**AC servo motor, 1.5 kW, flange-mounted**

**Who needs it and why**
- Builders of feed axes and handling machines need a quick, sealed motor for their 200 V amplifiers.
- We make industrial motors and will build 10,000 a year.
- The works cost aim is €220.
- Our presses deliver one finished piece a stroke. Bench labour is scarce: eight people for the whole line.

**Performance**
- 1.54 kW; 4.9 N m continuous at 3000 rpm, 14.7 N m for 3 s, 4500 rpm at most
- Rotor inertia up to 3.0 × 10⁻⁴ kg m²
- Shaft loads: 686 N radial at the middle of the shaft end, with 196 N axial either way
- Bearing life of 12,000 h at those loads and 3000 rpm

**Machine interface**
- Flange with the pilot and bolt circle of IEC FF115: 100 mm square, pilot 95 h7 and 3 mm high, four 7 mm holes on a 115 mm circle
- Plain shaft end 19 h6, 40 mm long, ending 45 mm from the flange face, with an M5 thread in its tip
- Some customers add a 25 × 40 × 7 oil seal

**Amplifier interface**
- 200 V between lines; 10 A continuous, 32 A for 3 s
- Receptacles MS3102A18-10P for power and MS3102A20-29P for feedback, on one side, at least 45 mm apart
- Feedback: 4096 pulses a turn, an index, and pole position at switch-on, from 5 V and at most 0.2 A

**Room and mass**
- 235 mm behind the flange face
- 110 mm square across the axis; on the connector side, 110 mm from the axis without plugs
- 6.5 kg

**Environment**
- 40 °C air, oil mist and coolant
- IP67 except at the shaft opening

The designer's answer:

## What the amplifier and the shaft loads demand

Rated power is 4.9 N m × 314 rad/s = 1.54 kW. The winding must give this on less than 10 A and still induce less than 200 V at 4500 rpm.

The radial load acts 25 mm ahead of the flange face. The bearing centres lie 15.5 and 152 mm behind it, so the span is 136.5 mm and the overhang 40.5 mm. The front bearing carries 686 × 177/136.5 = 890 N and the rear one 204 N.

## Choosing the layout

| Question | Chosen | Alternative | Why it loses |
|---|---|---|---|
| Rotor shape | 44.1 mm across the magnets, 80 mm long | 55 × 51 mm, same D²L | Core, magnets and the shaft inside them rise from 2.0 to 3.1 × 10⁻⁴ kg m², over the limit |
| Winding | Twelve tooth coils | Distributed coils | About 25 mm of overhang an end instead of 14 uses all 235 mm, and inserting them takes bench labour |
| Turns a coil | 24 | 18 or 32 | 18 need 11.6 A; 32 induce 210 V |
| Housing | Extruded frame, two cast brackets | Deep one-piece casting | Over 143 mm, 1° of draft changes the bore by 5 mm, all to be machined away |
| Feedback | Disc on the motor's shaft, read by a fixed sensor | Complete encoder with its own bearings | It duplicates bearings and housing, against the cost aim |

## Torque from an 80 mm stack

The rotor has eight poles. At rated torque the shear stress in the gap is 4.9/(2 × π/4 × 0.0441² × 0.080) = 20 kPa.

Four coils in series make 96 turns a phase. The torque constant is estimated at 0.56 N m/A after losses, so rated torque takes about 8.7 A. Saturation brings the estimated peak current to 29 A. Before losses the constant is 0.58, and the line voltage at 4500 rpm is 0.58 × 471/√3 = 158 V.

The copper wire is 1.3 mm thick, so current density is 8.7/1.33 = 6.5 A/mm². With turns of about 207 mm, a phase has 0.0172 × 96 × 0.207/1.33 = 0.26 Ω cold. Copper loss is 3 × 8.7² × 0.26 = 59 W cold and about 85 W hot.

A needle must pass between neighbouring coils. Layers of 10, 9 and 5 turns leave a 3.2 mm lane for a 2.4 mm needle. That lane costs copper area, but it allows a one-piece stator ring wound by machine. A wiring board joins all 24 coil ends, which saves bench work.

## Keeping magnets on and cogging down

Sixteen crowned magnets sit in two rows, offset by 7.5°. One lamination serves both rows: its key tab lies 3.75° off a pole, and the second pack is turned over.

A 0.3 mm sleeve retains the magnets. At 4500 rpm their pull is 0.168 kg × 471² × 0.0205 m = 760 N, which puts about 5 MPa of hoop stress in the sleeve, against some 50 MPa for phenolic laminate. A laminate sleeve carries no eddy currents. The running gap is (45.6 − 44.9)/2 = 0.35 mm.

## Bearings that take thrust both ways

The front bearing is a sealed 6205. Its inner ring sits between a shaft collar and a circlip, its outer ring between the bracket's shoulder and a steel keeper. With 196 N of thrust and 70 N of preload, the equivalent load is 0.56 × 890 + 1.8 × 266 = 980 N. At a 14 kN rating, life is (14/0.98)³ × 10⁶/(60 × 3000) = 16,000 h. A thinner 6005, at about 12 kN, gives only 10,000 h.

The keeper's screws enter from the front, so a gasketed plate covers their heads. The plate also carries the 40 mm seat for the optional seal. Removing it leaves the bearing clamped.

The rear 6203 must slide: over the span, aluminium outgrows steel by 136.5 × 11.5 × 10⁻⁶ × 75 = 0.12 mm. It runs in a steel liner with 0.02 mm of play, against a wave washer.

The shaft's highest nominal bending stress is at the 19 mm shoulder: 686 × 20 N mm gives 20 MPa. Peak torque adds 11 MPa of shear there. Even tripled for notches, the bending stays below C45's fatigue limit of about 250 MPa.

## Holding the stator when the frame is hot

The stack is 0.09 to 0.21 mm larger than its seat. The frame is estimated to reach 95 °C, which takes away 92 × 11.7 × 10⁻⁶ × 75 = 0.08 mm. Little grip may remain at the loose limit, so the dog point of an M6 screw stands in a keyway along the stack. At peak torque it would carry 14.7/0.045 = 330 N, or 26 MPa in shear over its 4 mm diameter. It also guides the stator into the hot frame.

## Feedback without a second set of bearings

A glass disc of 1024 lines, interpolated fourfold, gives 4096 pulses. The hub sits on a 1 : 10 taper, so it has no play, and a pin clocks it to the magnets. Slots in the encoder base trim the commutation by 5° each way. The gap from disc to sensor is nominally 1.3 mm and an estimated 1.2 to 2.0 mm in service; the sensor allows 1 to 2.2 mm. The limits of taper, base and heat must be added up to show that it fits.

## Pieces and what their processes ask

| Pieces | Material | Process | Effect on the shape |
|---|---|---|---|
| Frame | 6063-T6 | Extruded, bored, tapped, painted | Ribs, screw rails and connector land run full length |
| Brackets, encoder cover, pedestal | A380 | Die-cast, machined | Draft, cored pockets, 0.5 mm stock |
| Seal plate, rotor end rings | 6061-T6 | Turned, drilled | Round profiles |
| Bearing keeper | S355 | Stamped, tapped, zinc plated | Flat |
| Bearing liner | C45 | Turned, shrunk in | Bore finished in the bracket |
| Shaft | C45 | Turned, milled, ground | Centre seats ahead of both threads |
| Laminations | M400-50A | Stamped, bonded | Rotor and stator each have a strip, as a press delivers one piece a stroke |
| Coils | Copper | Needle-wound | Open lane in each slot |
| Slot insulation, label | PET | Die-cut; liners folded | Constant thickness |
| End insulators, lead guard, encoder base | PPS-GF40 | Injection moulded | Straight draw |
| Rotor sleeve | Phenolic laminate | Cut from tube | Plain ring |
| Encoder hub | Stainless 430 | Turned, milled | Expands nearly as glass does |
| Gaskets; lead bush | NBR | Die-cut; moulded | The bush's flange is also a gasket |
| Two circuit boards | FR4 | Etched, drilled, routed | Round, with locating holes |

Bearings, magnets, disc, sensor, lamp, receptacles, seals and screws are bought.

## Leads, sealing and earth

Three 2 mm² phase leads run round a moulded guard, are tied twice, and rise through a rubber bush into the power receptacle. The earth lead has its own screw on bare frame metal. Eight encoder wires end in a keyed plug, and the ninth goes to an earth tag.

O-rings close the frame joints and the encoder cover. On the frame spigots a 1.5 mm cord lies in a 1.15 mm space, a squeeze of 23%. Pads under the power receptacle hold its gaskets to 20%.

## Assembly and service

1. Insulate, wind, connect and varnish the stator; lower it into the heated frame.
2. Solder the phase leads while the frame is open, then draw back the slack and tie it.
3. Build the rotor with both bearings and the front bracket, and guide it in from the front.
4. Bolt on the rear bracket, then fit encoder, plug and cover.

For rear bearing service, an M5 thread jacks the encoder hub off its taper. The phase leads have no plug, so replacing the power receptacle means soldering.

## Check against the brief

- **Rated and peak torque, power, current:** to be tested; estimates are 8.7 and 29 A, with 10 and 32 A available. The peak exceeds the power contacts' continuous 23 A for 3 s; the receptacle's maker must confirm this overload.
- **4500 rpm on 200 V:** to be tested; 158 V calculated without load, to which the winding's voltage drop must be added.
- **Inertia:** met; the 80 mm core, its magnets and the shaft inside it give about 2.0 × 10⁻⁴ kg m², and the whole rotor about 2.5 × 10⁻⁴, under the 3.0 × 10⁻⁴ allowed.
- **Shaft loads and life:** met by calculation; 16,000 h at the front bearing for 12,000 h asked.
- **Flange, shaft end, seal seat:** met; 100 mm square, pilot 95 h7 × 3, four 7 mm holes on 115; 19 h6 × 40 with M5; seat 40 × 7. The seal track is not hardened, so an added seal will wear it sooner; the shaft must get a hardened track.
- **Receptacles:** met; both types as asked, 53.5 mm apart (least 45).
- **Feedback:** not shown yet; disc and sensor give 4096 pulses, index and pole tracks, but the line drivers, and the switch that sends pole position over the same wires, aren't in the model yet and must be added to the encoder board. With them, the estimated 0.15 A must be checked against 0.2 A.
- **Room:** met; 213 of 235 mm behind the face, about 100 of 110 mm across with paint, 95.8 of 110 mm from axis to receptacle top.
- **Mass:** met; 5.8 of 6.5 kg.
- **40 °C air:** to be tested. PET in the slots and the encoder plug's 105 °C rating are the thermal weak spots, and the winding has no temperature sensor. A hot loss of 85 W means copper at about 130 °C, the limit of PET's class, so the slots need a higher-rated film. The plug's temperature must be worked out, and a winding sensor added.
- **IP67 except the shaft opening:** to be tested.
- **€220 and bench labour:** not costed. Extrusion, castings, machine-wound coils, the wiring board and the built-in encoder serve both. Parts must be priced, and hand work timed for eight people and 10,000 motors a year.

design.py (build123d, millimetres) builds the pieces and their assembly, and ends with product, the parts list, where each made piece names the folder of its shop programs. Its other words: bodies: what moves as one, the first standing still; joins: how the copies of a body hold; joints: a tree, each at 0 in the pose drawn; cables: drawn only; order: each copy with the way it comes from, and how far; show: about six seconds of the product at work; stands: false if it is held, hung or bolted down; mounted: what a wall, door or bench holds; in_place: wound, tied or threaded where it sits; yearly: how many are made in a year; spec: the ratings, loads, sizes and flows of such a product; drives: what moves each axis; tools: tool points with their payload; tolerances: datums, sizes and fits that matter, by piece. Part 1 of 3:

FILE: design.py
"""AC servo motor, 1.5 kW, 100 mm flange: twelve tooth coils, an eight-pole magnet rotor and an optical encoder.

Sizes are in motor coordinates: z along the shaft from the flange face, y up from the axis, x across.
A profile is a list of (diameter, z); a third number rounds that corner.
"""

import functools
import math

from build123d import *


# ---- flange and front bracket
FLANGE = 100
FLANGE_T = 10
FLANGE_CORNERS = 130
FLANGE_BLEND = 6
PILOT_D, PILOT_H = 95, 3  # IEC 60072 flange FF115: pilot 95, four holes on 115
MOUNT_PCD, MOUNT_D = 115, 7
PLATE_D, PLATE_SEAT = 77, 7
SEAL_D = 40  # seat for the optional DIN 3760 seal 25 x 40 x 7
PLATE_GASKET_T, PLATE_GASKET_GAP = 0.5, 0.4  # free, squeezed
PLATE_T = PLATE_SEAT - PLATE_GASKET_GAP
FACE_PCD, FACE_SCREWS, FACE_START = 64, 3, 30
HEAD_BORE, HEAD_DEPTH = 7.5, 5
CLEAR_M3, CLEAR_M4 = 3.4, 4.5
BOLT_X, BOLT_Y = 29.5, 43.5
SIDE_POCKET, TOP_POCKET = [(45.6, 15), (48, 15), (48, 27), (40, 27)], [(16, 45), (24, 42), (24, 48), (16, 48)]
ARC_POCKET, ARC_POCKET_R, ARC_POCKET_ANGLE, CORNER_POCKET_AT, CORNER_POCKET_D, POCKET_DEPTH = (10, 2.8), 48.6, 44, (45, 33), 4.6, 8
UNDER_PILOT_R, UNDER_PILOT_W, UNDER_PILOT_H = 41.6, 2.6, 6.5

# ---- frame
FRAME_FRONT, FRAME_REAR = -13, -156
FRAME_L = FRAME_FRONT - FRAME_REAR
BARREL_D, CORNER_D = 98, 104
RIB_T, RIB_PITCH, SIDE_RIBS = 2, 8, 8
FOOT_RIBS = 6
RIBBED = (SIDE_RIBS - 1) * RIB_PITCH + RIB_T
RAIL_IN, RAIL_OUT = 25, 34.5
LAND_W, LAND_H = 39, 54
PROFILE_R = 0.5
RAW_BORE = 91
SPIGOT_D, SPIGOT_L, SPIGOT_BORE = 93, 6, 87
LEAD_HOLE, LEAD_Z = 14, -142  # behind the wiring board
LABEL_L, LABEL_W, LABEL_T, LABEL_Z = 35, 26, 0.1, -78
KEY_SCREW_D, KEY_SCREW_L, KEY_SCREW_SINK = 6, 10, 0.2  # under the label; it guides the stator in, and holds it when heat eases the shrink fit
DOG_D, DOG_L = 4, 3  # its ISO 4028 dog point

# ---- fits, castings and threads
PLAY, SPIGOT_PLAY, LIP_PLAY = 0.04, 0.02, 0.1  # on the diameter of a pilot, of the spigots that set the bearings in line, and of the cover's lip
IN_LINE = 0.03  # the zone in which a piece's pilot and seats lie to each other
# limits of the tight fits, under and over the drawn size; each stays tight in a hot motor
STATOR_SEAT_LIMITS, STATOR_LIMITS, CORE_BORE_LIMITS, STEEL_LINER_LIMITS = [-0.022, 0], [-0.01, 0.086], [-0.05, 0.011], [0, 0.017]
BREAK = 0.5  # lead-in chamfer
STOCK = 0.5  # on machined faces of castings
LEAD_CORE = 12  # how deep a pin cores a hole that is drilled later
DRAFT, CAST_R, CAST_RIB = 1.5, 1, 3.6
PITCH = {3: 0.5, 4: 0.7, 5: 0.8, 6: 1}
DRILL_POINT = 140
BOLT_THREAD, LAND_THREAD, BOSS_THREAD = 10, 7.3, 9.2
ORING_CORD, GROOVE_W, GROOVE_DEPTH = 1.5, 2, 1.15
FRAME_ORING, COVER_ORING = 90, 83
GROOVE_AT, ORING_RAMP = 2, 1.4  # from the joint face; the lead-in of the frame's seats
BONDED_SEAL = (4.5, 7, 1)  # bore, outside, thickness
GASKET_T, GASKET_GAP, GASKET_PLAY = 1, 0.8, 0.2  # free, squeezed, and the room round what passes through

# ---- bearings
FRONT_BEARING = (25, 52, 15, 33.6, 7.9)  # 6205: bore, outside, width, inner ring, ball
REAR_BEARING = (17, 40, 12, 24.4, 6.7)  # 6203
FRONT_SEAT, REAR_SEAT = -8, -146  # front faces of the bearings
FRONT_BACK, REAR_BACK = FRONT_SEAT - FRONT_BEARING[2], REAR_SEAT - REAR_BEARING[2]
FRONT_HUB_D, REAR_HUB_D = 60, 50
FRONT_BORE, REAR_BORE = FRONT_BEARING[1] + 0.01, REAR_BEARING[1] + 0.02  # H6 for the clamped outer ring, G6 for the one that slides
STEEL_LINER_D, STEEL_LINER_FIT = 44, 0.07  # it grows as the rear bearing does, and is still 0.04 tight when 70 K warmer
CLIP_T, CLIP_GROOVE, CLIP_SLOT = 1.2, 23.9, 1.3  # DIN 471 25 x 1.2
CLIP_ROOM = 45
KEEPER_T, KEEPER_D, KEEPER_BORE, KEEPER_LOBE = 4, 62, 44, 7
KEEPER_START, KEEPER_HEAD_DEPTH, KEEPER_BOSS = 90, 7, 12  # its own screws lie under the seal plate
WAVE_OD, WAVE_ID, WAVE_T, WAVE_H, WAVE_BITE = 39.6, 33.2, 0.5, 1.9, 0.2  # 3.55 high when free and 70 N as fitted, drawn a little into both seats
SHIM_OD, SHIM_ID, SHIM_T = 39.9, 28, 0.5  # DIN 988 28 x 40

# ---- stator
SHEET, SHEETS = 0.5, 160
STACK = SHEET * SHEETS
STACK_FRONT = -41
STACK_REAR, STACK_MID = STACK_FRONT - STACK, STACK_FRONT - STACK / 2
STATOR_D, STATOR_BORE, SHRINK_FIT = 92, 45.6, 0.1
SLOTS, TOOTH_W, SLOT_FLOOR, SLOT_LIP, SLOT_MOUTH, SLOT_R = 12, 6.5, 42, 24.3, 3, 0.8
SLOT_PITCH = 360 / SLOTS
PEG_PCD, PEG_HOLE, PEG_L, PEGS = 86, 2.5, 2.5, 3
STATOR_KEYWAY_W, STATOR_KEYWAY_FLOOR = DOG_D + 0.15, LAND_H - KEY_SCREW_SINK - KEY_SCREW_L - 0.3  # it runs the whole length of the stack
LINER_T, LINER_TIP, LINER_OVER = 0.25, 24.4, 3  # the creepage from wire to iron is 3.2 round its ends and round its tips
WEDGE_T, WEDGE_W = 0.8, 5.8
INSULATOR_D, INSULATOR_BORE, INSULATOR_T, INSULATOR_WALL, INSULATOR_H = 89.5, 46.5, 1.5, 2.2, 14
SADDLE_CORE_AT, SADDLE_CORE = 34.5, (15, 2.8, 4.5)
FUNNEL = (5, 9)  # the gap in the insulator's rim that leads the dog point into the keyway: at the stack, and at its mouth
LINER_L = STACK + 2 * LINER_OVER
WIRE, WIRE_PITCH, FIRST_TURN, VARNISH = 1.3, 1.4, 40.8, 0.02  # the pitch is the wire with its enamel
# 24 turns in three layers, each in the grooves of the one below. The coils of a slot stay 3.2 apart, which leaves a lane for a needle of 2.4.
LAYERS = (range(0, 10), range(8, -1, -1), range(0, 5))  # the turns' places, counted from the yoke
CROSSOVER = (0, 1, 1.2, 2.2, 2.4)  # how far the rear end turns stand out, within and between the layers
JOG, JOG_ANGLE, JOG_R = 0.6, 20, 3  # the coil's start steps toward the yoke, clear of the second layer
WIRING_BORE, BOARD_T, COIL_HOLE, LEAD_PAD_HOLE, LEAD_PAD_R = 46, 1.6, 1.6, 2.2, 41
WIRING_Z = STACK_REAR - INSULATOR_H - BOARD_T
LEAD_TEETH, LEAD_PAD_TURN = (7, 8, 9), 21  # the teeth where U, W and V begin, and how far past each its lead's pad lies
GUARD_D, GUARD_WALL, GUARD_LIFT, GUARD_H, GUARD_PEG, GUARD_PEG_TOOTH = 89, 1.3, 2, 7.4, 2.2, 2
GUARD_PLAY = 0.2
LEAD_D, LEAD_BEND, BUNDLE_R, LEAD_SLOT, LEAD_SLOT_TURN = 2.3, 7.5, 36, (6.5, 3.2), 2
TIE_ANGLES, TIE_LOOP, TIE_W, TIE_T, TIE_HEAD, TIE_AT = (330, 60), 7.4, 2.5, 1, (5, 4.7, 3.6), 4.9

# ---- rotor
SHAFT_D, SHAFT_TIP, SHOULDER_D, SHOULDER_Z = 19, 45, 24.9, 5
TIP_THREAD, TIP_THREAD_L = 5, 12.5
TIP_CENTRE, STUB_CENTRE = (6.3, 5.2, 2.5), (6.7, 4.3, 3.2)  # 60 degree seats with the thread set back, after DIN 332-D: mouth, relief, its depth
COLLAR_D, CORE_BORE, NECK_D, WAIST_D = 31, 25, 22, 15
STUB_D, STUB_START, STUB_END, STUB_TAPER, STUB_THREAD_L = 11, -160, -173, 0.1, 10  # a 1 : 10 taper centres the encoder's hub without play
PIN_D, PIN_L, PIN_FLOOR, PIN_SEAT, PIN_Z = 2.5, 5, 2.7, 3, -164.5  # it clocks the encoder's hub
PIN_HOLE = PIN_D - 0.02  # reamed H7, under every m6 pin, for only its fit keeps the pin from flying out
BEARING_FIT, CORE_FIT, RING_FIT = 0.01, 0.03, 0.06  # tight on the diameter
RELIEF_W, RELIEF_DEPTH = 2, 0.25
KEY_W, KEY_DEPTH = 4, 1.4
CORE_D, POLES, RIDGE_W, RIDGE_H, SKEW = 38, 8, 1, 0.8, 7.5
MAGNET_T, MAGNET_EDGE, GLUE = 3, 1.2, 0.05  # the magnets are ground to +-0.05
ROTOR_D = CORE_D + 2 * (GLUE + MAGNET_T)
ROW = STACK / 2
RING_T, RING_HOLES, RING_HOLE, RING_PCD = 4, 8, 4, 35
COLLAR_BACK = STACK_FRONT + RING_T
RING_D, RING_LEAD, RING_LEAD_L, STOP_T = ROTOR_D + 0.1, 0.4, 1.5, 1  # the sleeve rides in on the rear ring, over the thickest magnets
SLEEVE_BORE, SLEEVE_T, SLEEVE_L = ROTOR_D + 0.2, 0.3, STACK + 2 * RING_T - STOP_T - RING_LEAD_L  # epoxy fills its play
SLEEVE_D = SLEEVE_BORE + 2 * SLEEVE_T

# ---- rear bracket and encoder cover
BRACKET_T = 9
RECESS_D, RECESS = 88, 2
ENCODER_Z = FRAME_REAR - BRACKET_T + RECESS  # the floor that carries encoder and cover
POCKET_FLOOR = REAR_BACK - WAVE_H - SHIM_T
BOSS_PCD, COVER_START, BASE_START = 65, 30, 90
ENCODER_PILOT, ENCODER_SPIGOT = 22, 2
COVER_END, SKIRT_END = -213, -183
SKIRT_D, CUP_D, COVER_WALL, COVER_SEAM = 90, 79, 3, 0.2
COVER_L, SKIRT_L = ENCODER_Z - COVER_END, ENCODER_Z - SKIRT_END
TOWER_W, TOWER_H, TOWER_SLOPE = 39, 49, 9
WELL_D, WELL_FLOOR, COVER_BOSS = 8, 27, 9.5
TOWER_POCKETS, TOWER_POCKET_D, TOWER_POCKET_L = [(-16, 44.5), (16, 44.5)], 4.4, 10

# ---- receptacles, MIL-DTL-5015: flange, hole pitch, thread, bore, rear shell
POWER_SHELL = (34.9, 26.97, 28.58, 24.4, 25.4)  # MS3102A18, 1 1/8-18 UNEF
SIGNAL_SHELL = (38.1, 29.36, 31.75, 27.4, 28.6)  # MS3102A20, 1 1/4-18 UNEF
SHELL_FLANGE_T, SHELL_FRONT, SHELL_BACK, INSERT_FACE, PIN_TIP, CUP_L = 3.2, 19, 8, 5, 18, 4
POWER_PIN, SIGNAL_PIN = (2.4, 3.6, 2.6), (1.6, 2.6, 1.8)  # sizes 12 and 16: pin, body, solder cup
POWER_Z, SIGNAL_Z = -137.5, -191
PEDESTAL_W, PEDESTAL_H, PEDESTAL_TOE, TOE_H = 38, 18, 2, 3
PEDESTAL_ROOM = 30
PAD_D = 5.4  # bare pads round the screws pass through both gaskets: they stop the squeeze, and earth pedestal and receptacle
EARTH_AT, EARTH_TURN = (10, 5.5), -110  # on the frame's land, inside the pedestal
PEDESTAL_GASKET, SIGNAL_GASKET = (36.5, 28), (38.8, 32)  # outside, opening
PEDESTAL_Y = LAND_H + GASKET_GAP
POWER_Y = PEDESTAL_Y + PEDESTAL_H + GASKET_GAP
SIGNAL_Y = TOWER_H + GASKET_GAP
SPRING_WASHER_T, EARTH_WASHER_T = 0.7, 1.2

# ---- encoder; heights run rearward from its floor
BASE_D, BASE_WALL, BASE_H, EAR_T, EAR_W, TRIM = 55, 2, 15, 2.5, 15, 10
POST_PCD, POST_D, POST_HOLE, BOARD_HOLE, BOARD_BORE = 49, 5.4, 1.85, 2.4, 10
POST_CORE, POST_CORE_L = 2.6, 7
PILOT_PLAY, PILOT_RIBS, PILOT_RIB, PILOT_CRUSH = 0.25, 6, 1, 0.02  # crush ribs centre the base without play, and still let it be turned
BOARD_PIN, BOARD_PIN_HOLE, BOARD_PIN_POST, BOARD_PIN_ANGLES = 2, 2.1, 3.6, (240, 300)  # two pins beside the sensor place the board
HUB_D, HUB_START, HUB_FLANGE, HUB_TOP, HUB_DRAW, JACK_THREAD = 16, -1, 24, 14, 0.8, 5  # room to draw down on the taper, and a thread to jack it off
NOTCH_W, NOTCH_L = PIN_D + 0.1, 4.5
DISC_D, DISC_BORE, DISC_T, DISC_AT = 42, 14, 0.5, 12.3  # set close to the sensor, as taper, preload and heat all draw the disc away from it
# On a master taper, under a microscope, the disc's lines are centred within 0.003 before the elastic glue is cured. Its flat clocks the pole tracks
# to the notch, and so to the magnets. With the plays of pin, keys and bolts they lie within 3 degrees; the base's slots trim 5 each way.
DISC_PLAY, DISC_FLAT = 0.2, 6
# The sensor's cells are interleaved like the disc's 1024 lines, so it needs no mask; it may lie 0.2 off the track, at a gap of 1 to 2.2, and it interpolates fourfold.
TRACK_R, SENSOR = 17.5, (5, 5, 0.9)
LAMP_D, LAMP_RIM, LAMP_AT, LAMP_H, LEG_D, LEG_PITCH, LEG_R, LEG_HOLE = 4.7, 5.4, 4, 6, 0.5, 2.54, 23.5, 0.8  # TO-46
HEADER, HEADER_Y, HEADER_PITCH, WAYS, PLUG_H = (20, 6.8, 8.8), 15, 2, 8, 10.6  # Molex CLIK-Mate
TAG_T, TAG_BEND, TAG_TAIL, TAG_RISE = 0.3, 4.5, 6, 45
LUG_T, LUG_L, LUG_TUBE = 1.6, 14, 4.2


def polar(radius, angle):
    return (radius * math.cos(math.radians(angle)), radius * math.sin(math.radians(angle)))


def turned(point, angle):
    c, s = polar(1, angle)
    return (point[0] * c - point[1] * s, point[0] * s + point[1] * c, *point[2:])


def circle_of(pcd, count, start=0):
    return [polar(pcd / 2, start + 360 * k / count) for k in range(count)]


def corners(x, y):
    return [(x, y), (-x, y), (-x, -y), (x, -y)]


def lean(height, angle=DRAFT):
    """What draft takes off a diameter over that height."""
    return 2 * abs(height) * math.tan(math.radians(angle))


BOLTS = corners(BOLT_X, BOLT_Y)
MOUNT_HOLES = circle_of(MOUNT_PCD, 4, 45)
FACE_HOLES = circle_of(FACE_PCD, FACE_SCREWS, FACE_START)
KEEPER_HOLES = circle_of(FACE_PCD, FACE_SCREWS, KEEPER_START)
COVER_HOLES = circle_of(BOSS_PCD, 3, COVER_START)
BASE_HOLES = circle_of(BOSS_PCD, 3, BASE_START)
POST_HOLES = circle_of(POST_PCD, 3, BASE_START)
PEG_HOLES = circle_of(PEG_PCD, PEGS, 270)
RING_SPOTS = circle_of(RING_PCD, RING_HOLES)
POWER_HOLES = corners(POWER_SHELL[1] / 2, POWER_SHELL[1] / 2)
SIGNAL_HOLES = corners(SIGNAL_SHELL[1] / 2, SIGNAL_SHELL[1] / 2)
POWER_CONTACTS = CONTACT_D, CONTACT_C, CONTACT_B, CONTACT_A = corners(4, 4)  # insert 18-10
SIGNAL_CONTACTS = [*circle_of(18, 11), *circle_of(9.2, 5), (0, 0)]  # insert 20-29
LEG_HOLES = [(side * LEG_PITCH / 2, -LEG_R) for side in (-1, 1)]
BOARD_PINS = [polar(POST_PCD / 2, angle) for angle in BOARD_PIN_ANGLES]
LEAD_PAD_ANGLES = [tooth * SLOT_PITCH + LEAD_PAD_TURN for tooth in LEAD_TEETH]
LEAD_PADS = [polar(LEAD_PAD_R, angle) for angle in LEAD_PAD_ANGLES]
GUARD_PEG_AT = polar(LEAD_PAD_R, GUARD_PEG_TOOTH * SLOT_PITCH + LEAD_PAD_TURN)


# ---- sketches and cutters that several pieces share

def outline(points):
    """A face through (x, y) points; a third number rounds that corner."""
    with BuildSketch() as face:
        with BuildLine():
            Polyline(*[p[:2] for p in points], close=True)
        make_face()
        for x, y, radius in (p for p in points if len(p) == 3):
            fillet(face.vertices().sort_by_distance((x, y, 0))[0], radius)
    return face.sketch


def half_section(profile):
    return Plane.XZ * outline([(d / 2, *rest) for d, *rest in profile])


def filled(profile):
    """A profile closed along the axis."""
    return [(0, profile[0][1]), *profile, (0, profile[-1][1])]


def round_body(profile):
    with BuildPart() as body:
        revolve(half_section(filled(profile)), Axis.Z)
    return body.part


def cone(d, z0, z1, angle=DRAFT, *radius):
    """A boss or core pin: d at z0, and narrower by its draft at z1, where a radius may round it."""
    return round_body([(d, z0), (d - lean(z1 - z0, angle), z1, *radius)])


def drill_depth(size, thread):
    return thread + 2 * PITCH[size]


def point_of(d):
    return d / 2 / math.tan(math.radians(DRILL_POINT / 2))


def tapped_hole(size, thread, mouth=0.4):
    """A blind tapped hole with a countersunk mouth, from z = 0 down."""
    core, depth = size - PITCH[size], drill_depth(size, thread)
    return round_body([(size + mouth, 0), (size, -mouth / 2), (size, -thread), (core, -thread), (core, -depth), (0.02, -depth - point_of(core))])


def tapped_through(size, depth, mouth=0.4):
    return round_body([(size + mouth, 0), (size, -mouth / 2), (size, -depth)])


def centre_hole(size, thread, mouth, relief, depth):
    """A tapped hole behind a 60 degree seat for the grinder's centre."""
    seat = (mouth - relief) / 2 / math.tan(math.radians(30))
    with BuildPart() as hole:
        add(tapped_hole(size, thread))
        add(round_body([(mouth, 0), (relief, -seat), (relief, -depth), (size / 2, -depth - point_of(relief - size / 2))]))
    return hole.part


def bracket_outline(across=FLANGE):
    """The envelope of the frame's ribs and rails."""
    with BuildSketch() as envelope:
        Circle(CORNER_D / 2)
        Rectangle(across, across, mode=Mode.INTERSECT)
        Rectangle(across, RIBBED)
        Rectangle(2 * RAIL_OUT, across)
        fillet(envelope.vertices(), 1.2)
    return envelope.sketch


def hub_room(hub_d, floor, rim, rib_top, rib_start, bosses):
    """The cored room between a bracket's hub and its spigot, less six ribs and the bosses (place, diameter, top)."""
    way = math.copysign(1, rim - floor)
    end = rim + way * 2 * SPIGOT_L
    with BuildPart() as room:
        revolve(half_section([(SPIGOT_BORE, end), (SPIGOT_BORE, rim), (SPIGOT_BORE - lean(rim - floor, 3), floor), (hub_d + 1, floor), (hub_d + 1 - lean(end - floor, 2), end)]), Axis.Z)
        with BuildSketch(Plane(origin=(0, 0, floor), x_dir=(1, 0, 0), z_dir=(0, 0, way))):
            with PolarLocations((hub_d + SPIGOT_BORE) / 4, 6, way * rib_start):
                Rectangle((SPIGOT_BORE - hub_d) / 2 + 4, CAST_RIB)
        extrude(amount=abs(rib_top - floor), taper=3, mode=Mode.SUBTRACT)
        for (x, y), d, top in bosses:
            with Locations(Location((x, y), math.degrees(math.atan2(y, x)))):
                add(cone(d, floor, top, 3), mode=Mode.SUBTRACT)
        fillet(room.edges().filter_by(lambda edge: abs(edge.center().Z - floor) < 1e-3), CAST_R)
    return room.part


def spigot_profile(face, way):
    """A bracket's spigot with its O-ring groove, from its end to the joint face."""
    d, root = SPIGOT_D - SPIGOT_PLAY, SPIGOT_D - 2 * GROOVE_DEPTH
    steps = [(d - 2 * BREAK, SPIGOT_L), (d, SPIGOT_L - BREAK), (d, GROOVE_AT + GROOVE_W), (root, GROOVE_AT + GROOVE_W), (root, GROOVE_AT), (d, GROOVE_AT), (d, 0)]
    return [(across, face + way * along) for across, along in steps]


def all_beyond(profile, z):
    """The room outside a turned profile, up to z."""
    return [*profile, (2 * FLANGE, profile[-1][1]), (2 * FLANGE, z), (profile[0][0], z)]


# ---- front bracket; z = 0 is the flange face

PLATE_FLOOR = PILOT_H - PLATE_SEAT
FRONT_HUB_END = FRONT_BACK + 0.2  # the keeper bears on the bearing, not on the hub
CLIP_FLOOR = FRONT_SEAT + 2
KEEPER_HEAD = PLATE_FLOOR - KEEPER_HEAD_DEPTH
SHAFT_HOLE = 26
PILOT_PROFILE = [(PILOT_D - 2 * BREAK, PILOT_H), (PILOT_D, PILOT_H - BREAK), (PILOT_D, 0)]
PLATE_RECESS = [(PLATE_D + 2 * BREAK, PILOT_H), (PLATE_D, PILOT_H - BREAK), (PLATE_D, PLATE_FLOOR), (SHAFT_HOLE, PLATE_FLOOR)]
FRONT_POCKET = [(FRONT_BORE + 2 * BREAK, FRONT_HUB_END), (FRONT_BORE, FRONT_HUB_END + BREAK), (FRONT_BORE, FRONT_SEAT),
                (CLIP_ROOM, FRONT_SEAT), (CLIP_ROOM, CLIP_FLOOR), (SHAFT_HOLE, CLIP_FLOOR), (SHAFT_HOLE, PLATE_FLOOR)]


def flange_pockets():
    """What is cored out of the back of the flange, outside the spigot."""
    with BuildPart() as pockets:
        with BuildSketch(Plane.XY.offset(FRAME_FRONT - STOCK)):
            for points in (SIDE_POCKET, TOP_POCKET):
                add(outline([(*point, 0.9) for point in points]))
            with Locations(Location(polar(ARC_POCKET_R, ARC_POCKET_ANGLE), ARC_POCKET_ANGLE + 90)):
                SlotOverall(*ARC_POCKET)
            with Locations(CORNER_POCKET_AT):
                Circle(CORNER_POCKET_D / 2)
        extrude(amount=POCKET_DEPTH, taper=2)
        mirror(about=Plane.YZ)
        mirror(about=Plane.XZ)
    return pockets.part


@functools.cache
def front_bracket_casting():
    spigot_end, hub_end, floor = FRAME_FRONT - SPIGOT_L - STOCK, FRONT_HUB_END - STOCK, PLATE_FLOOR - 3.5
    parting = Plane(origin=(0, 0, STOCK), z_dir=(0, 0, -1))
    with BuildPart() as casting:
        with BuildSketch(parting):
            add(bracket_outline(FLANGE + 10))
        extrude(amount=2 * STOCK - FRAME_FRONT, taper=DRAFT)
        with BuildSketch(parting):
            Circle(FLANGE_CORNERS)
        extrude(amount=FLANGE_T + STOCK)
        with BuildSketch(parting) as flange:
            Rectangle(FLANGE, FLANGE)
            Circle(FLANGE_CORNERS / 2, mode=Mode.INTERSECT)
            fillet(flange.vertices(), FLANGE_BLEND)
        extrude(amount=STOCK - spigot_end, taper=DRAFT, mode=Mode.INTERSECT)
        add(flange_pockets(), mode=Mode.SUBTRACT)
        add(cone(PILOT_D + 1.2, STOCK, PILOT_H + STOCK, 3))
        add(cone(SPIGOT_D + 1.3, FRAME_FRONT - STOCK, spigot_end, 2))
        add(cone(SPIGOT_BORE - 1, FRAME_FRONT - STOCK, hub_end))
        bosses = [*((at, KEEPER_BOSS, hub_end) for at in KEEPER_HOLES), *((at, 9, floor - 10) for at in FACE_HOLES)]
        add(hub_room(FRONT_HUB_D, floor, spigot_end, floor - 9, FACE_START, bosses), mode=Mode.SUBTRACT)
        with BuildSketch(Plane.XY.offset(floor - CAST_R - 0.5)):  # between the ribs the room reaches up under the pilot
            with PolarLocations(0, 6, FACE_START + 30):
                SlotArc(CenterArc((0, 0), UNDER_PILOT_R, -25, 50, mode=Mode.PRIVATE), UNDER_PILOT_W)
        extrude(amount=UNDER_PILOT_H, taper=2.5, mode=Mode.SUBTRACT)
        # cores for the plate's recess, the bearing's pocket and the screw holes
        add(cone(PLATE_D - 2 * STOCK, PILOT_H + STOCK, PLATE_FLOOR + STOCK, 3, CAST_R), mode=Mode.SUBTRACT)
        add(cone(FRONT_BEARING[1] - 0.6, hub_end, FRONT_SEAT - STOCK, 2, CAST_R), mode=Mode.SUBTRACT)
        add(cone(CLIP_ROOM - 2 * STOCK, FRONT_SEAT - STOCK, CLIP_FLOOR - STOCK, 5, CAST_R), mode=Mode.SUBTRACT)
        with Locations(*MOUNT_HOLES):
            add(cone(MOUNT_D - STOCK, STOCK, -FLANGE_T, 2.5), mode=Mode.SUBTRACT)
        with Locations(*BOLTS):
            add(cone(HEAD_BORE - STOCK, STOCK, STOCK - HEAD_DEPTH, 3), mode=Mode.SUBTRACT)
            add(cone(CLEAR_M4 - STOCK, STOCK - HEAD_DEPTH, FRAME_FRONT - STOCK, 3), mode=Mode.SUBTRACT)
        with Locations(*KEEPER_HOLES):
            add(cone(HEAD_BORE - STOCK, PLATE_FLOOR + STOCK, KEEPER_HEAD + STOCK, 3), mode=Mode.SUBTRACT)
            add(cone(CLEAR_M4 - STOCK, hub_end, KEEPER_HEAD - 1.5, 2.5), mode=Mode.SUBTRACT)
        with Locations(*FACE_HOLES):
            add(cone(4 - PITCH[4] - 0.3, PLATE_FLOOR + STOCK, PLATE_FLOOR - 8, 3), mode=Mode.SUBTRACT)
    return casting.part


def make_front_bracket():
    with BuildPart() as bracket:
        add(front_bracket_casting())
        revolve(half_section(all_beyond([(PLATE_D, PILOT_H), *PILOT_PROFILE], PILOT_H + 2)), Axis.Z, mode=Mode.SUBTRACT)
        add(round_body([(PLATE_RECESS[0][0], PILOT_H + 2), *PLATE_RECESS]), mode=Mode.SUBTRACT)
        spigot = [(SPIGOT_BORE - 1, FRAME_FRONT - SPIGOT_L), *spigot_profile(FRAME_FRONT, -1)]
        revolve(half_section(all_beyond(spigot, FRONT_BACK)), Axis.Z, mode=Mode.SUBTRACT)
        add(round_body([(SPIGOT_BORE, FRONT_HUB_END - 2), (SPIGOT_BORE, FRONT_HUB_END), *FRONT_POCKET]), mode=Mode.SUBTRACT)
        with Locations(*MOUNT_HOLES):
            Hole(MOUNT_D / 2)
        with Locations(*BOLTS):
            CounterBoreHole(CLEAR_M4 / 2, HEAD_BORE / 2, HEAD_DEPTH)
        with Locations((0, 0, PLATE_FLOOR)):
            with Locations(*KEEPER_HOLES):
                CounterBoreHole(CLEAR_M4 / 2, HEAD_BORE / 2, KEEPER_HEAD_DEPTH)
            with Locations(*FACE_HOLES):  # blind, so that nothing leaks in along the face screws
                add(tapped_hole(4, BOSS_THREAD), mode=Mode.SUBTRACT)
    return bracket.part


# ---- seal plate, its gasket and the bearing keeper; z = 0 is the rear face

PLATE_OUTSIDE = [(PLATE_D - PLAY - 2 * BREAK, PLATE_T), (PLATE_D - PLAY, PLATE_T - BREAK), (PLATE_D - PLAY, BREAK), (PLATE_D - PLAY - 2 * BREAK, 0)]
PLATE_INSIDE = [(SEAL_D + 0.6, PLATE_T), (SEAL_D, PLATE_T - BREAK), (SEAL_D, 0)]


def make_seal_plate():
    with BuildPart() as plate:
        revolve(half_section(PLATE_OUTSIDE + PLATE_INSIDE[::-1]), Axis.Z)
        with Locations(*[(x, y, PLATE_T) for x, y in FACE_HOLES]):
            CounterBoreHole(CLEAR_M4 / 2, HEAD_BORE / 2, HEAD_DEPTH)
    return plate.part


def make_plate_gasket():  # it seals round the face screws, and over the keeper's
    with BuildPart() as sheet:
        with BuildSketch():
            Circle(PLATE_D / 2 - GASKET_PLAY)
            Circle(SEAL_D / 2 + BREAK, mode=Mode.SUBTRACT)
            with Locations(*FACE_HOLES):
                Circle(CLEAR_M4 / 2, mode=Mode.SUBTRACT)
        extrude(amount=PLATE_GASKET_T)
    return sheet.part


def keeper_outline():
    with BuildSketch() as blank:
        Circle(KEEPER_D / 2)
        with Locations(*KEEPER_HOLES):
            Circle(KEEPER_LOBE)
        fillet([v for v in blank.vertices() if v.Y and abs(math.hypot(v.X, v.Y) - KEEPER_D / 2) < 1e-3], 6)
    return blank.sketch


def make_bearing_keeper():
    with BuildPart() as keeper:
        extrude(keeper_outline(), amount=KEEPER_T)
        Hole(KEEPER_BORE / 2)
        with Locations(*KEEPER_HOLES):
            Hole(4 / 2)  # M4
    return keeper.part


# ---- frame; z = 0 is its rear end

STATOR_STOP = STACK_FRONT - FRAME_REAR
SPIGOT_SEAT = SPIGOT_L + 0.5
FRAME_REAR_BORE = [(SPIGOT_D + 2 * BREAK, 0), (SPIGOT_D, ORING_RAMP), (SPIGOT_D, SPIGOT_SEAT), (STATOR_D, SPIGOT_SEAT + 1.5), (STATOR_D, STATOR_STOP), (RAW_BORE, STATOR_STOP)]
FRAME_FRONT_BORE = [(SPIGOT_D + 2 * BREAK, FRAME_L), (SPIGOT_D, FRAME_L - ORING_RAMP), (SPIGOT_D, FRAME_L - SPIGOT_SEAT), (RAW_BORE, FRAME_L - SPIGOT_SEAT)]


@functools.cache
def frame_section():
    with BuildSketch() as section:
        Circle(CORNER_D / 2)
        Rectangle(2 * FLANGE, RIBBED - RIB_T, mode=Mode.SUBTRACT)
        Rectangle(RAIL_IN + RAIL_OUT, 2 * FLANGE, mode=Mode.SUBTRACT)
        Circle(BARREL_D / 2)
        with GridLocations(0, RIB_PITCH, 1, SIDE_RIBS):
            Rectangle(FLANGE, RIB_T)
        with GridLocations(RIB_PITCH, 0, FOOT_RIBS, 1):
            Rectangle(RIB_T, FLANGE / 2, align=(Align.CENTER, Align.MAX))
        with GridLocations(RAIL_IN + RAIL_OUT, 0, 2, 1):
            Rectangle(RAIL_OUT - RAIL_IN, FLANGE)
        Rectangle(LAND_W, LAND_H, align=(Align.CENTER, Align.MIN))
        fillet([v for v in section.vertices() if abs(v.Y) > 1e-6], PROFILE_R)
        Circle(RAW_BORE / 2, mode=Mode.SUBTRACT)
    return section.sketch


def make_frame():
    with BuildPart() as frame:
        extrude(frame_section(), amount=FRAME_L, dir=(0, 0, 1))
        add(round_body(FRAME_REAR_BORE), mode=Mode.SUBTRACT)
        add(round_body(FRAME_FRONT_BORE), mode=Mode.SUBTRACT)
        with Locations(Plane.XY.offset(FRAME_L), -Plane.XY):
            with Locations(*BOLTS):
                add(tapped_hole(4, BOLT_THREAD), mode=Mode.SUBTRACT)
        with Locations(Plane(origin=(0, LAND_H, POWER_Z - FRAME_REAR), x_dir=(0, 0, 1), z_dir=(0, 1, 0))):
            with Locations((LEAD_Z - POWER_Z, 0)):
                add(round_body([(LEAD_HOLE + 2 * BREAK, 0), (LEAD_HOLE, -BREAK), (LEAD_HOLE, -LAND_H / 2)]), mode=Mode.SUBTRACT)
            with Locations(*POWER_HOLES):
                add(tapped_hole(3, LAND_THREAD), mode=Mode.SUBTRACT)
            with Locations(EARTH_AT):
                add(tapped_through(4, LAND_H / 2), mode=Mode.SUBTRACT)
            with Locations((LABEL_Z - POWER_Z, 0)):
                add(tapped_through(KEY_SCREW_D, LAND_H / 2), mode=Mode.SUBTRACT)
    return frame.part


def make_label():
    with BuildPart() as label:
        with BuildSketch():
            RectangleRounded(LABEL_L, LABEL_W, 1)
        extrude(amount=LABEL_T)
    return label.part


# ---- rear bracket; z = 0 is the face on the frame

REAR_HUB_END = REAR_SEAT + 1 - FRAME_REAR
REAR_FLOOR = RECESS - BRACKET_T
REAR_POCKET = [(STEEL_LINER_D + 2 * BREAK, REAR_HUB_END), (STEEL_LINER_D, REAR_HUB_END - BREAK), (STEEL_LINER_D, POCKET_FLOOR - FRAME_REAR),
               (ENCODER_PILOT, POCKET_FLOOR - FRAME_REAR), (ENCODER_PILOT, REAR_FLOOR)]
REAR_RECESS = [(RECESS_D + 2 * BREAK, -BRACKET_T), (RECESS_D, BREAK - BRACKET_T), (RECESS_D, REAR_FLOOR), (ENCODER_PILOT + 0.8, REAR_FLOOR), (ENCODER_PILOT, REAR_FLOOR + 0.4)]
COVER_GROOVE_D = COVER_ORING + ORING_CORD


@functools.cache
def rear_bracket_casting():
    spigot_end, hub_end, floor = SPIGOT_L + STOCK, REAR_HUB_END + STOCK, REAR_FLOOR + 3.5
    with BuildPart() as casting:
        with BuildSketch(Plane(origin=(0, 0, STOCK), z_dir=(0, 0, -1))):
            add(bracket_outline())
        extrude(amount=BRACKET_T + 2 * STOCK, taper=DRAFT)
        add(cone(SPIGOT_D + 1.3, STOCK, spigot_end, 2))
        add(cone(SPIGOT_BORE - 1, STOCK, hub_end))
        bosses = [(at, 9, SPIGOT_L - 0.5) for at in COVER_HOLES + BASE_HOLES]
        add(hub_room(REAR_HUB_D, floor, spigot_end, floor + 7, COVER_START, bosses), mode=Mode.SUBTRACT)
        # cores for the bearing's pocket, the cover's recess and the bolt holes
        add(cone(STEEL_LINER_D - 0.6, hub_end, POCKET_FLOOR - FRAME_REAR + STOCK, 2, CAST_R), mode=Mode.SUBTRACT)
        back = -BRACKET_T - STOCK
        add(cone(RECESS_D - 2 * STOCK, back, REAR_FLOOR - STOCK, 5, 0.6), mode=Mode.SUBTRACT)
        with Locations(*BOLTS):
            add(cone(CLEAR_M4 - STOCK, STOCK, back, 3), mode=Mode.SUBTRACT)
    return casting.part


def make_rear_bracket():
    with BuildPart() as bracket:
        add(rear_bracket_casting())
        spigot = [(REAR_HUB_D + 4, SPIGOT_L), *spigot_profile(0, 1)]
        revolve(half_section(all_beyond(spigot, REAR_HUB_END)), Axis.Z, mode=Mode.SUBTRACT)
        add(round_body([(SPIGOT_BORE, REAR_HUB_END + 1), (SPIGOT_BORE, REAR_HUB_END), *REAR_POCKET]), mode=Mode.SUBTRACT)
        split(bisect_by=Plane.XY.offset(-BRACKET_T), keep=Keep.TOP)
        add(round_body(REAR_RECESS), mode=Mode.SUBTRACT)
        with BuildSketch(Plane.XY.offset(REAR_FLOOR)):
            Circle((COVER_GROOVE_D + GROOVE_W) / 2)
            Circle((COVER_GROOVE_D - GROOVE_W) / 2, mode=Mode.SUBTRACT)
        extrude(amount=GROOVE_DEPTH, mode=Mode.SUBTRACT)
        with Locations(*BOLTS):
            Hole(CLEAR_M4 / 2)
        for size, places in ((4, COVER_HOLES), (3, BASE_HOLES)):
            with Locations(*[Location((x, y, REAR_FLOOR), (180, 0, 0)) for x, y in places]):
                add(tapped_hole(size, BOSS_THREAD), mode=Mode.SUBTRACT)
    return bracket.part


STEEL_LINER_L, STEEL_LINER_OD = FRAME_REAR + REAR_HUB_END - POCKET_FLOOR, STEEL_LINER_D + STEEL_LINER_FIT
STEEL_LINER_OUTSIDE = [(STEEL_LINER_OD - 2 * BREAK, 0), (STEEL_LINER_OD, 3 * BREAK), (STEEL_LINER_OD, STEEL_LINER_L)]
STEEL_LINER_INSIDE = [(REAR_BORE + 2 * BREAK, STEEL_LINER_L), (REAR_BORE, STEEL_LINER_L - BREAK), (REAR_BORE, 0)]


def make_bearing_liner():  # z = 0 lies on the pocket's floor
    with BuildPart() as liner:
        revolve(half_section(STEEL_LINER_OUTSIDE + STEEL_LINER_INSIDE), Axis.Z)
    return liner.part


# ---- encoder cover; z = 0 is its rim, and +z points to the rear

LIP_L = RECESS + COVER_SEAM
LIP_PROFILE = [(RECESS_D - LIP_PLAY - 0.6, 0), (RECESS_D - LIP_PLAY, 0.3), (RECESS_D - LIP_PLAY, LIP_L)]
TOWER_AT = ENCODER_Z - SIGNAL_Z
TOWER_HOLE = SIGNAL_GASKET[1]
TOWER_TOP = Plane(origin=(0, TOWER_H, TOWER_AT), x_dir=(0, 0, 1), z_dir=(0, 1, 0))


def tower_section(z):
    """The receptacle's boss across the axis; its top is milled level later."""
    inset = lean(z, 1) / 2
    top, root = TOWER_H + 2 * STOCK + 0.2 - inset, CUP_D / 4
    half = TOWER_W / 2 + 0.4 - inset
    foot = half + (top - root) * math.tan(math.radians(TOWER_SLOPE))
    return Plane.XY.offset(z) * outline([(foot, root), (half, top), (-half, top), (-foot, root)])


@functools.cache
def cover_room():
    """The inside of the cover, with its three screw bosses."""
    mouth, cup = SKIRT_D - 8, CUP_D + lean(COVER_L - SKIRT_L, 1) - 2 * COVER_WALL
    step, end = SKIRT_L - COVER_WALL, COVER_L - COVER_WALL
    with BuildPart() as room:
        add(round_body([(mouth, -STOCK), (mouth - lean(step, 2), step, 1.5), (cup, step, 1), (cup - lean(end - step), end, 1.5)]))
        with BuildSketch(Plane.XY.offset(step - 2)) as channel:  # for the wires, under the receptacle
            Circle(mouth / 2 - 1)
            Rectangle(TOWER_W - 3, mouth, align=(Align.CENTER, Align.MIN), mode=Mode.INTERSECT)
            fillet(channel.vertices().group_by(Axis.Y)[-1], 2)
        extrude(amount=TOWER_AT + TOWER_W / 2 - COVER_WALL - step + 2, taper=DRAFT)
        for width, start, stop in ((COVER_BOSS, WELL_FLOOR - COVER_WALL, -STOCK - 1), (WELL_D + 5.5, end + 1, WELL_FLOOR - COVER_WALL)):
            with BuildSketch(Plane(origin=(0, 0, start), x_dir=(-1, 0, 0), z_dir=(0, 0, -1))):
                with PolarLocations(BOSS_PCD / 2, 3, COVER_START):
                    SlotCenterPoint((COVER_BOSS, 0), (0, 0), width)
            extrude(amount=start - stop, taper=DRAFT, mode=Mode.SUBTRACT)
    return room.part


def tower_core():
    return TOWER_TOP * cone(TOWER_HOLE + 0.6, 5, -18)


def rim_pins():
    """The leads of the screw holes, and two pockets that lighten the receptacle's boss."""
    return [*(Pos(*at) * cone(CLEAR_M4 - STOCK, -STOCK, LEAD_CORE - STOCK, 2.5) for at in COVER_HOLES),
            *(Pos(*at) * cone(TOWER_POCKET_D, -STOCK, TOWER_POCKET_L, 3, CAST_R) for at in TOWER_POCKETS)]


@functools.cache
def encoder_cover_casting():
    with BuildPart() as casting:
        add(round_body([(SKIRT_D + lean(SKIRT_L, 1), -STOCK), (SKIRT_D, SKIRT_L, 1.5), (CUP_D + lean(COVER_L - SKIRT_L, 1), SKIRT_L, 1), (CUP_D, COVER_L, 1.5)]))
        loft([tower_section(-STOCK), tower_section(TOWER_AT + TOWER_W / 2)], ruled=True)
        add(cover_room(), mode=Mode.SUBTRACT)
        add(tower_core(), mode=Mode.SUBTRACT)
        with Locations(*COVER_HOLES):
            add(cone(WELL_D + lean(COVER_L - WELL_FLOOR), COVER_L, WELL_FLOOR, DRAFT, 0.5), mode=Mode.SUBTRACT)
            add(cone(CLEAR_M4 - STOCK, WELL_FLOOR, WELL_FLOOR - LEAD_CORE, 2.5), mode=Mode.SUBTRACT)
        for pin in rim_pins():
            add(pin, mode=Mode.SUBTRACT)
    return casting.part


def make_encoder_cover():
    with BuildPart() as cover:
        add(encoder_cover_casting())
        revolve(half_section(all_beyond([(BOSS_PCD / 2, 0), *LIP_PROFILE], -1)), Axis.Z, mode=Mode.SUBTRACT)
        split(bisect_by=TOWER_TOP, keep=Keep.BOTTOM)
        with Locations(*COVER_HOLES):
            Hole(CLEAR_M4 / 2, WELL_FLOOR + 1)
        with Locations(TOWER_TOP):
            with Locations(*SIGNAL_HOLES):
                add(tapped_hole(3, LAND_THREAD - 1), mode=Mode.SUBTRACT)
    return cover.part


# ---- pedestal, gaskets and lead bush; z = 0 is the underside, +x points to the flange

@functools.cache
def pedestal_casting():
    with BuildPart() as casting:
        with BuildSketch(Plane.XY.offset(-STOCK)):
            RectangleRounded(PEDESTAL_W, PEDESTAL_W, 2.5)
        extrude(amount=PEDESTAL_H + 2 * STOCK, taper=DRAFT)
        with BuildSketch(Plane.XY.offset(-STOCK)):
            with Locations((PEDESTAL_TOE / 2, 0)):
                RectangleRounded(PEDESTAL_W + PEDESTAL_TOE, PEDESTAL_W, 2.5)
        extrude(amount=TOE_H + STOCK, taper=DRAFT)
        with BuildSketch(Plane.XY.offset(-STOCK)) as room:
            Rectangle(PEDESTAL_ROOM + 1, PEDESTAL_ROOM + 1)
            with Locations(*POWER_HOLES):
                Circle(4, mode=Mode.SUBTRACT)
            fillet([v for v in room.vertices() if max(abs(v.X), abs(v.Y)) > PEDESTAL_ROOM / 2], 1.5)
        extrude(amount=PEDESTAL_H + 2 * STOCK, taper=2, mode=Mode.SUBTRACT)
        with Locations(*POWER_HOLES):
            add(cone(PAD_D + 2 * STOCK, -STOCK, -STOCK - GASKET_GAP, 10))
            add(cone(PAD_D + 2 * STOCK, PEDESTAL_H + STOCK, PEDESTAL_H + STOCK + GASKET_GAP, 10))
    return casting.part


def make_pedestal():
    with BuildPart() as pedestal:
        add(pedestal_casting())
        split(bisect_by=Plane.XY, keep=Keep.TOP)
        split(bisect_by=Plane.XY.offset(PEDESTAL_H), keep=Keep.BOTTOM)
        with Locations(*[(x, y, PEDESTAL_H / 2) for x, y in POWER_HOLES]):
            Cylinder(PAD_D / 2, PEDESTAL_H + 2 * GASKET_GAP)
            Hole(CLEAR_M3 / 2)
    return pedestal.part


def gasket(sizes, holes, filling, middle=(0, 0)):
    outside, opening = sizes
    with BuildPart() as sheet:
        with BuildSketch():
            RectangleRounded(outside, outside, 3)
            with Locations(middle):
                Circle(opening / 2, mode=Mode.SUBTRACT)
            with Locations(*holes):
                Circle((filling + GASKET_PLAY) / 2, mode=Mode.SUBTRACT)
        extrude(amount=GASKET_T)
    return sheet.part


def make_pedestal_gasket():
    return gasket(PEDESTAL_GASKET, POWER_HOLES, PAD_D)


def make_signal_gasket():
    return gasket(SIGNAL_GASKET, SIGNAL_HOLES, 3)


BUSH_L, BUSH_D, BUSH_WALL, BUSH_AT = 8.5, LEAD_HOLE - 0.2, 1.2, (LEAD_Z - POWER_Z, 0)
LUG_WINDOW = [(-4.5, -4.5, 4), (5.5, -4.5, 1), (8, -2.7, 1), (LUG_L + 1, -2.7, 1)]  # half of it


def make_lead_bush():  # its flange is the gasket under the pedestal, with a window for the earth lug
    bore = BUSH_D - 2 * BUSH_WALL
    with BuildPart() as bush:
        add(gasket((PEDESTAL_GASKET[0], BUSH_D), POWER_HOLES, PAD_D, BUSH_AT))
        with Locations(BUSH_AT):
            add(round_body([(BUSH_D - 1, -BUSH_L), (BUSH_D - 0.2, 1 - BUSH_L), (BUSH_D, 0), (BUSH_D, GASKET_T)]))
            add(round_body([(bore + 0.6, -BUSH_L), (bore, 0.4 - BUSH_L), (bore + 0.2, 0), (bore + 1, GASKET_T)]), mode=Mode.SUBTRACT)
        with BuildSketch():
            with Locations(Location(EARTH_AT, EARTH_TURN)):
                add(outline(LUG_WINDOW + mirrored(LUG_WINDOW)))
        extrude(amount=GASKET_T, mode=Mode.SUBTRACT)
    return bush.part


# ---- stator; a tooth lies on +x, and a slot is drawn about +x and turned by half a pitch

def slot_side(along, inset=0):
    """A point of the slot's upper flank, that far out along its tooth."""
    return turned((along, -TOOTH_W / 2 - inset), SLOT_PITCH / 2)


def mirrored(points):
    return [(x, -y, *rest) for x, y, *rest in reversed(points)]


def slot_points():
    half = math.radians(SLOT_PITCH / 2)
    lip = SLOT_LIP * math.tan(half) - TOOTH_W / 2 / math.cos(half)
    side = [(*slot_side(SLOT_FLOOR), SLOT_R), (SLOT_LIP, lip), (SLOT_LIP, SLOT_MOUTH / 2), (STATOR_BORE / 2 - 1, SLOT_MOUTH / 2)]
    return [*mirrored(side), *side]


def stator_keyway():
    half, rim = STATOR_KEYWAY_W / 2, STATOR_D / 2 + 0.3
    return [(-half, STATOR_KEYWAY_FLOOR, 0.3), (half, STATOR_KEYWAY_FLOOR, 0.3), (half, rim), (-half, rim)]


def make_stator_lamination():
    with BuildPart() as lamination:
        with BuildSketch():
            Circle((STATOR_D + SHRINK_FIT) / 2)
            Circle(STATOR_BORE / 2, mode=Mode.SUBTRACT)
            with PolarLocations(0, SLOTS, SLOT_PITCH / 2):
                add(outline(slot_points()), mode=Mode.SUBTRACT)
            with Locations(*PEG_HOLES):
                Circle(PEG_HOLE / 2, mode=Mode.SUBTRACT)
            add(outline(stator_keyway()), mode=Mode.SUBTRACT)
        extrude(amount=SHEET)
    return lamination.part


def make_slot_liner():
    floor = SLOT_FLOOR - LINER_T * math.tan(math.radians(45 + SLOT_PITCH / 4))
    side = [(*slot_side(SLOT_FLOOR), SLOT_R), slot_side(LINER_TIP), slot_side(LINER_TIP, LINER_T), (*slot_side(floor, LINER_T), SLOT_R - LINER_T)]
    with BuildPart() as liner:
        extrude(outline([*side, *mirrored(side)]), amount=LINER_L / 2, both=True)
    return liner.part


def slot_strip(width):
    with BuildPart() as piece:
        with BuildSketch() as strip:
            Rectangle(LINER_L, width)
            chamfer(strip.vertices(), 1)
        extrude(amount=WEDGE_T)
    return piece.part


def make_slot_wedge():
    return slot_strip(WEDGE_W)


SEPARATOR_W = slot_side(SLOT_FLOOR)[0] - LINER_T - SLOT_LIP - WEDGE_T


def make_phase_separator():  # it stands in the needle's lane, between the wedge and the liner's floor
    return slot_strip(SEPARATOR_W)

def make_end_insulator():  # z = 0 lies on the stack
    inner, foot = INSULATOR_D - 2 * INSULATOR_WALL, FIRST_TURN - max(LAYERS[0]) * WIRE_PITCH - WIRE
    with BuildPart() as tooth:
        with BuildSketch(Plane.YZ.offset(foot - 1)):  # the saddle under the end turns
            with Locations((0, LINER_OVER + LINER_T)):
                Circle(TOOTH_W / 2)
                Rectangle(TOOTH_W, TOOTH_W, align=(Align.CENTER, Align.MAX), mode=Mode.SUBTRACT)
            Rectangle(TOOTH_W, LINER_OVER + LINER_T, align=(Align.CENTER, Align.MIN))
        extrude(amount=inner / 2 - foot + 1.5)
        with BuildSketch(Plane.XY.offset(INSULATOR_T)):  # the cheek toward the bore
            with Locations((foot - 1, 0)):
                Rectangle(2, TOOTH_W)
        extrude(amount=8, taper=1)
    with BuildPart() as insulator:
        taper = lean(INSULATOR_H, 1)
        revolve(half_section([(inner, 0), (INSULATOR_D, 0), (INSULATOR_D - taper, INSULATOR_H), (inner + taper, INSULATOR_H)]), Axis.Z)
        with BuildSketch(Plane.XZ):  # the funnel
            Polygon((-FUNNEL[0] / 2, 0), (FUNNEL[0] / 2, 0), (FUNNEL[1] / 2, INSULATOR_H), (-FUNNEL[1] / 2, INSULATOR_H), align=None)
        extrude(amount=-INSULATOR_D, mode=Mode.SUBTRACT)
        with BuildSketch():
            Circle(STATOR_KEYWAY_FLOOR)
            Circle(INSULATOR_BORE / 2, mode=Mode.SUBTRACT)
            with PolarLocations(0, SLOTS, SLOT_PITCH / 2):
                add(outline(slot_points()), mode=Mode.SUBTRACT)
        extrude(amount=INSULATOR_T)
        with PolarLocations(0, SLOTS):
            add(tooth.part)
        with BuildSketch():  # the saddles are cored from below
            with PolarLocations(SADDLE_CORE_AT, SLOTS):
                RectangleRounded(*SADDLE_CORE[:2], 1)
        extrude(amount=SADDLE_CORE[2], taper=3, mode=Mode.SUBTRACT)
        with Locations(*PEG_HOLES):
            add(round_body([(PEG_HOLE - 0.1, 0), (PEG_HOLE - 0.15, BREAK - PEG_L), (PEG_HOLE - 0.9, -PEG_L)]))
    return insulator.part


def coil_turns():
    """Each turn in the order of winding: along the tooth, beside its middle, layer."""
    first, rise = TOOTH_W / 2 + LINER_T + WIRE / 2 + VARNISH, polar(WIRE_PITCH, 60)[1]
    return [(FIRST_TURN - (place + layer / 2) * WIRE_PITCH, first + layer * rise, layer) for layer, places in enumerate(LAYERS) for place in places]


def coil_runs():
    """The straight runs of the wire, from and to; tangent arcs join them."""
    turns, tail = coil_turns(), WIRING_Z - 1.5 - STACK_MID
    along, beside, _ = turns[0]
    straight, slant = Vector(0, 0, 1), Vector(-math.sin(math.radians(JOG_ANGLE)), 0, math.cos(math.radians(JOG_ANGLE)))
    bend = (straight + slant) * JOG_R * math.tan(math.radians(JOG_ANGLE / 2))
    slant_end = Vector(along, beside, -LINER_L / 2) - bend
    slant_start = slant_end + slant * ((JOG + 2 * bend.X) / slant.X)
    runs = [(Vector(along + JOG, beside, tail), slant_start - bend), (slant_start, slant_end)]
    rear = [-LINER_L / 2, *(-LINER_L / 2 - CROSSOVER[a[2] + b[2]] for a, b in zip(turns, turns[1:])), tail]
    for (along, beside, _), start, end in zip(turns, rear, rear[1:]):
        runs.append((Vector(along, beside, start), Vector(along, beside, LINER_L / 2)))
        runs.append((Vector(along, -beside, LINER_L / 2), Vector(along, -beside, end)))
    return runs


def coil_ends(tooth):
    """Where the start and the finish of that tooth's coil pass the wiring board."""
    first, *_, last = coil_turns()
    return turned((first[0] + JOG, first[1]), tooth * SLOT_PITCH), turned((last[0], -last[1]), tooth * SLOT_PITCH)


def make_coil():  # z = 0 is the middle of the stack
    runs = coil_runs()
    with BuildPart() as coil:
        with BuildLine() as path:
            for start, end in runs:
                Line(start, end)
            for (start, end), (following, _) in zip(runs, runs[1:]):
                TangentArc(end, following, tangent=end - start)
        with BuildSketch(Plane(origin=runs[0][0], x_dir=polar(1, SLOT_PITCH), z_dir=(0, 0, 1))):
            Circle(WIRE / 2)
        sweep(path=path.wire())
    return coil.part


def make_wiring_board():
    with BuildPart() as board:
        with BuildSketch():
            Circle(INSULATOR_D / 2)
            Circle(WIRING_BORE / 2, mode=Mode.SUBTRACT)
            with Locations(*[end for tooth in range(SLOTS) for end in coil_ends(tooth)]):
                Circle(COIL_HOLE / 2, mode=Mode.SUBTRACT)
            with Locations(*LEAD_PADS):
                Circle(LEAD_PAD_HOLE / 2, mode=Mode.SUBTRACT)
            with Locations(GUARD_PEG_AT):
                Circle((GUARD_PEG + GUARD_PLAY) / 2, mode=Mode.SUBTRACT)
        extrude(amount=BOARD_T)
    return board.part


GUARD_FACE = GUARD_LIFT + GUARD_WALL
TIE_BRIDGE = 2 * math.sqrt((TIE_LOOP / 2) ** 2 - (TIE_AT - GUARD_LIFT) ** 2)


def make_lead_guard():
    """Its floor covers the coils' cut ends and carries the tied leads; its collar fences them off from the shaft.
    z = 0 lies on the wiring board, and +z points to the rear, so that its angles run the other way round"""
    pilot, rim = WIRING_BORE - GUARD_PLAY, GUARD_D - 2 * GUARD_WALL
    bore = pilot - 2 * GUARD_WALL - 0.2
    with BuildPart() as guard:
        revolve(half_section([(bore + 0.2, -BOARD_T), (pilot - 0.6, -BOARD_T), (pilot, 0.4 - BOARD_T), (pilot, GUARD_LIFT, 0.5), (rim, GUARD_LIFT, 0.5), (rim + 0.1, 0), (GUARD_D - 0.1, 0),
                              (GUARD_D, GUARD_FACE), (pilot, GUARD_FACE, 0.8), (pilot - 0.2, GUARD_H), (bore + 0.2, GUARD_H), (bore, GUARD_FACE)]), Axis.Z)
        with Locations((-GUARD_PEG_AT[0], GUARD_PEG_AT[1])):
            add(round_body([(GUARD_PEG, GUARD_LIFT), (GUARD_PEG - 0.05, 0.4 - BOARD_T), (GUARD_PEG - 0.7, -BOARD_T)]))
        with BuildSketch(Plane.XY.offset(GUARD_FACE)):
            for angle in LEAD_PAD_ANGLES:
                with PolarLocations(LEAD_PAD_R, 1, 180 - angle - LEAD_SLOT_TURN):
                    SlotOverall(*LEAD_SLOT, rotation=90)
            for angle in TIE_ANGLES:
                with PolarLocations(BUNDLE_R, 1, 180 - angle):
                    with GridLocations(TIE_BRIDGE + TIE_W + 0.5, 0, 2, 1):
                        RectangleRounded(TIE_W + 0.5, TIE_W + 1, 0.3)
        extrude(amount=-GUARD_WALL, mode=Mode.SUBTRACT)
    return guard.part


# ---- rotor; the shaft's z = 0 lies in the flange face

def stub_at(z):
    return STUB_D - STUB_TAPER * (STUB_START - z)


FRONT_JOURNAL, CORE_SEAT, REAR_JOURNAL = FRONT_BEARING[0] + BEARING_FIT, CORE_BORE + CORE_FIT, REAR_BEARING[0] + BEARING_FIT
CORE_END = STACK_REAR - RING_T - BREAK
SHAFT_FRONT = [(SHAFT_D - 2, SHAFT_TIP), (SHAFT_D, SHAFT_TIP - 1), (SHAFT_D, SHOULDER_Z, 1), (SHOULDER_D - 2 * BREAK, SHOULDER_Z), (SHOULDER_D, SHOULDER_Z - BREAK),
               (SHOULDER_D, FRONT_SEAT), (FRONT_JOURNAL, FRONT_SEAT - BREAK), (FRONT_JOURNAL, FRONT_BACK), (COLLAR_D - 2 * BREAK, FRONT_BACK), (COLLAR_D, FRONT_BACK - BREAK)]
SHAFT_REAR = [(stub_at(STUB_END) - 2 * BREAK, STUB_END), (stub_at(STUB_END + BREAK), STUB_END + BREAK), (STUB_D, STUB_START), (WAIST_D, STUB_START),
              (REAR_JOURNAL, REAR_BACK), (REAR_JOURNAL, REAR_SEAT), (NECK_D - 2 * BREAK, REAR_SEAT), (NECK_D, REAR_SEAT + BREAK),
              (NECK_D, CORE_END - 3), (CORE_SEAT, CORE_END), (CORE_SEAT, COLLAR_BACK), (COLLAR_D - 2 * BREAK, COLLAR_BACK), (COLLAR_D, COLLAR_BACK + BREAK)]
# diameter, from, to: the circlip's groove and the reliefs at the ground shoulders
SHAFT_GROOVES = [(CLIP_GROOVE, FRONT_SEAT, FRONT_SEAT + CLIP_SLOT), (FRONT_BEARING[0] - 2 * RELIEF_DEPTH, FRONT_BACK, FRONT_BACK + RELIEF_W),
                 (CORE_BORE - 2 * RELIEF_DEPTH, COLLAR_BACK - RELIEF_W, COLLAR_BACK), (REAR_BEARING[0] - 2 * RELIEF_DEPTH, REAR_SEAT - RELIEF_W, REAR_SEAT),
                 (stub_at(STUB_START - RELIEF_W) - 2 * RELIEF_DEPTH, STUB_START - RELIEF_W, STUB_START)]
KEYWAY_END = STACK_FRONT + 1.5  # centre of its round end
KEYWAY_FLOOR = CORE_BORE / 2 - KEY_DEPTH
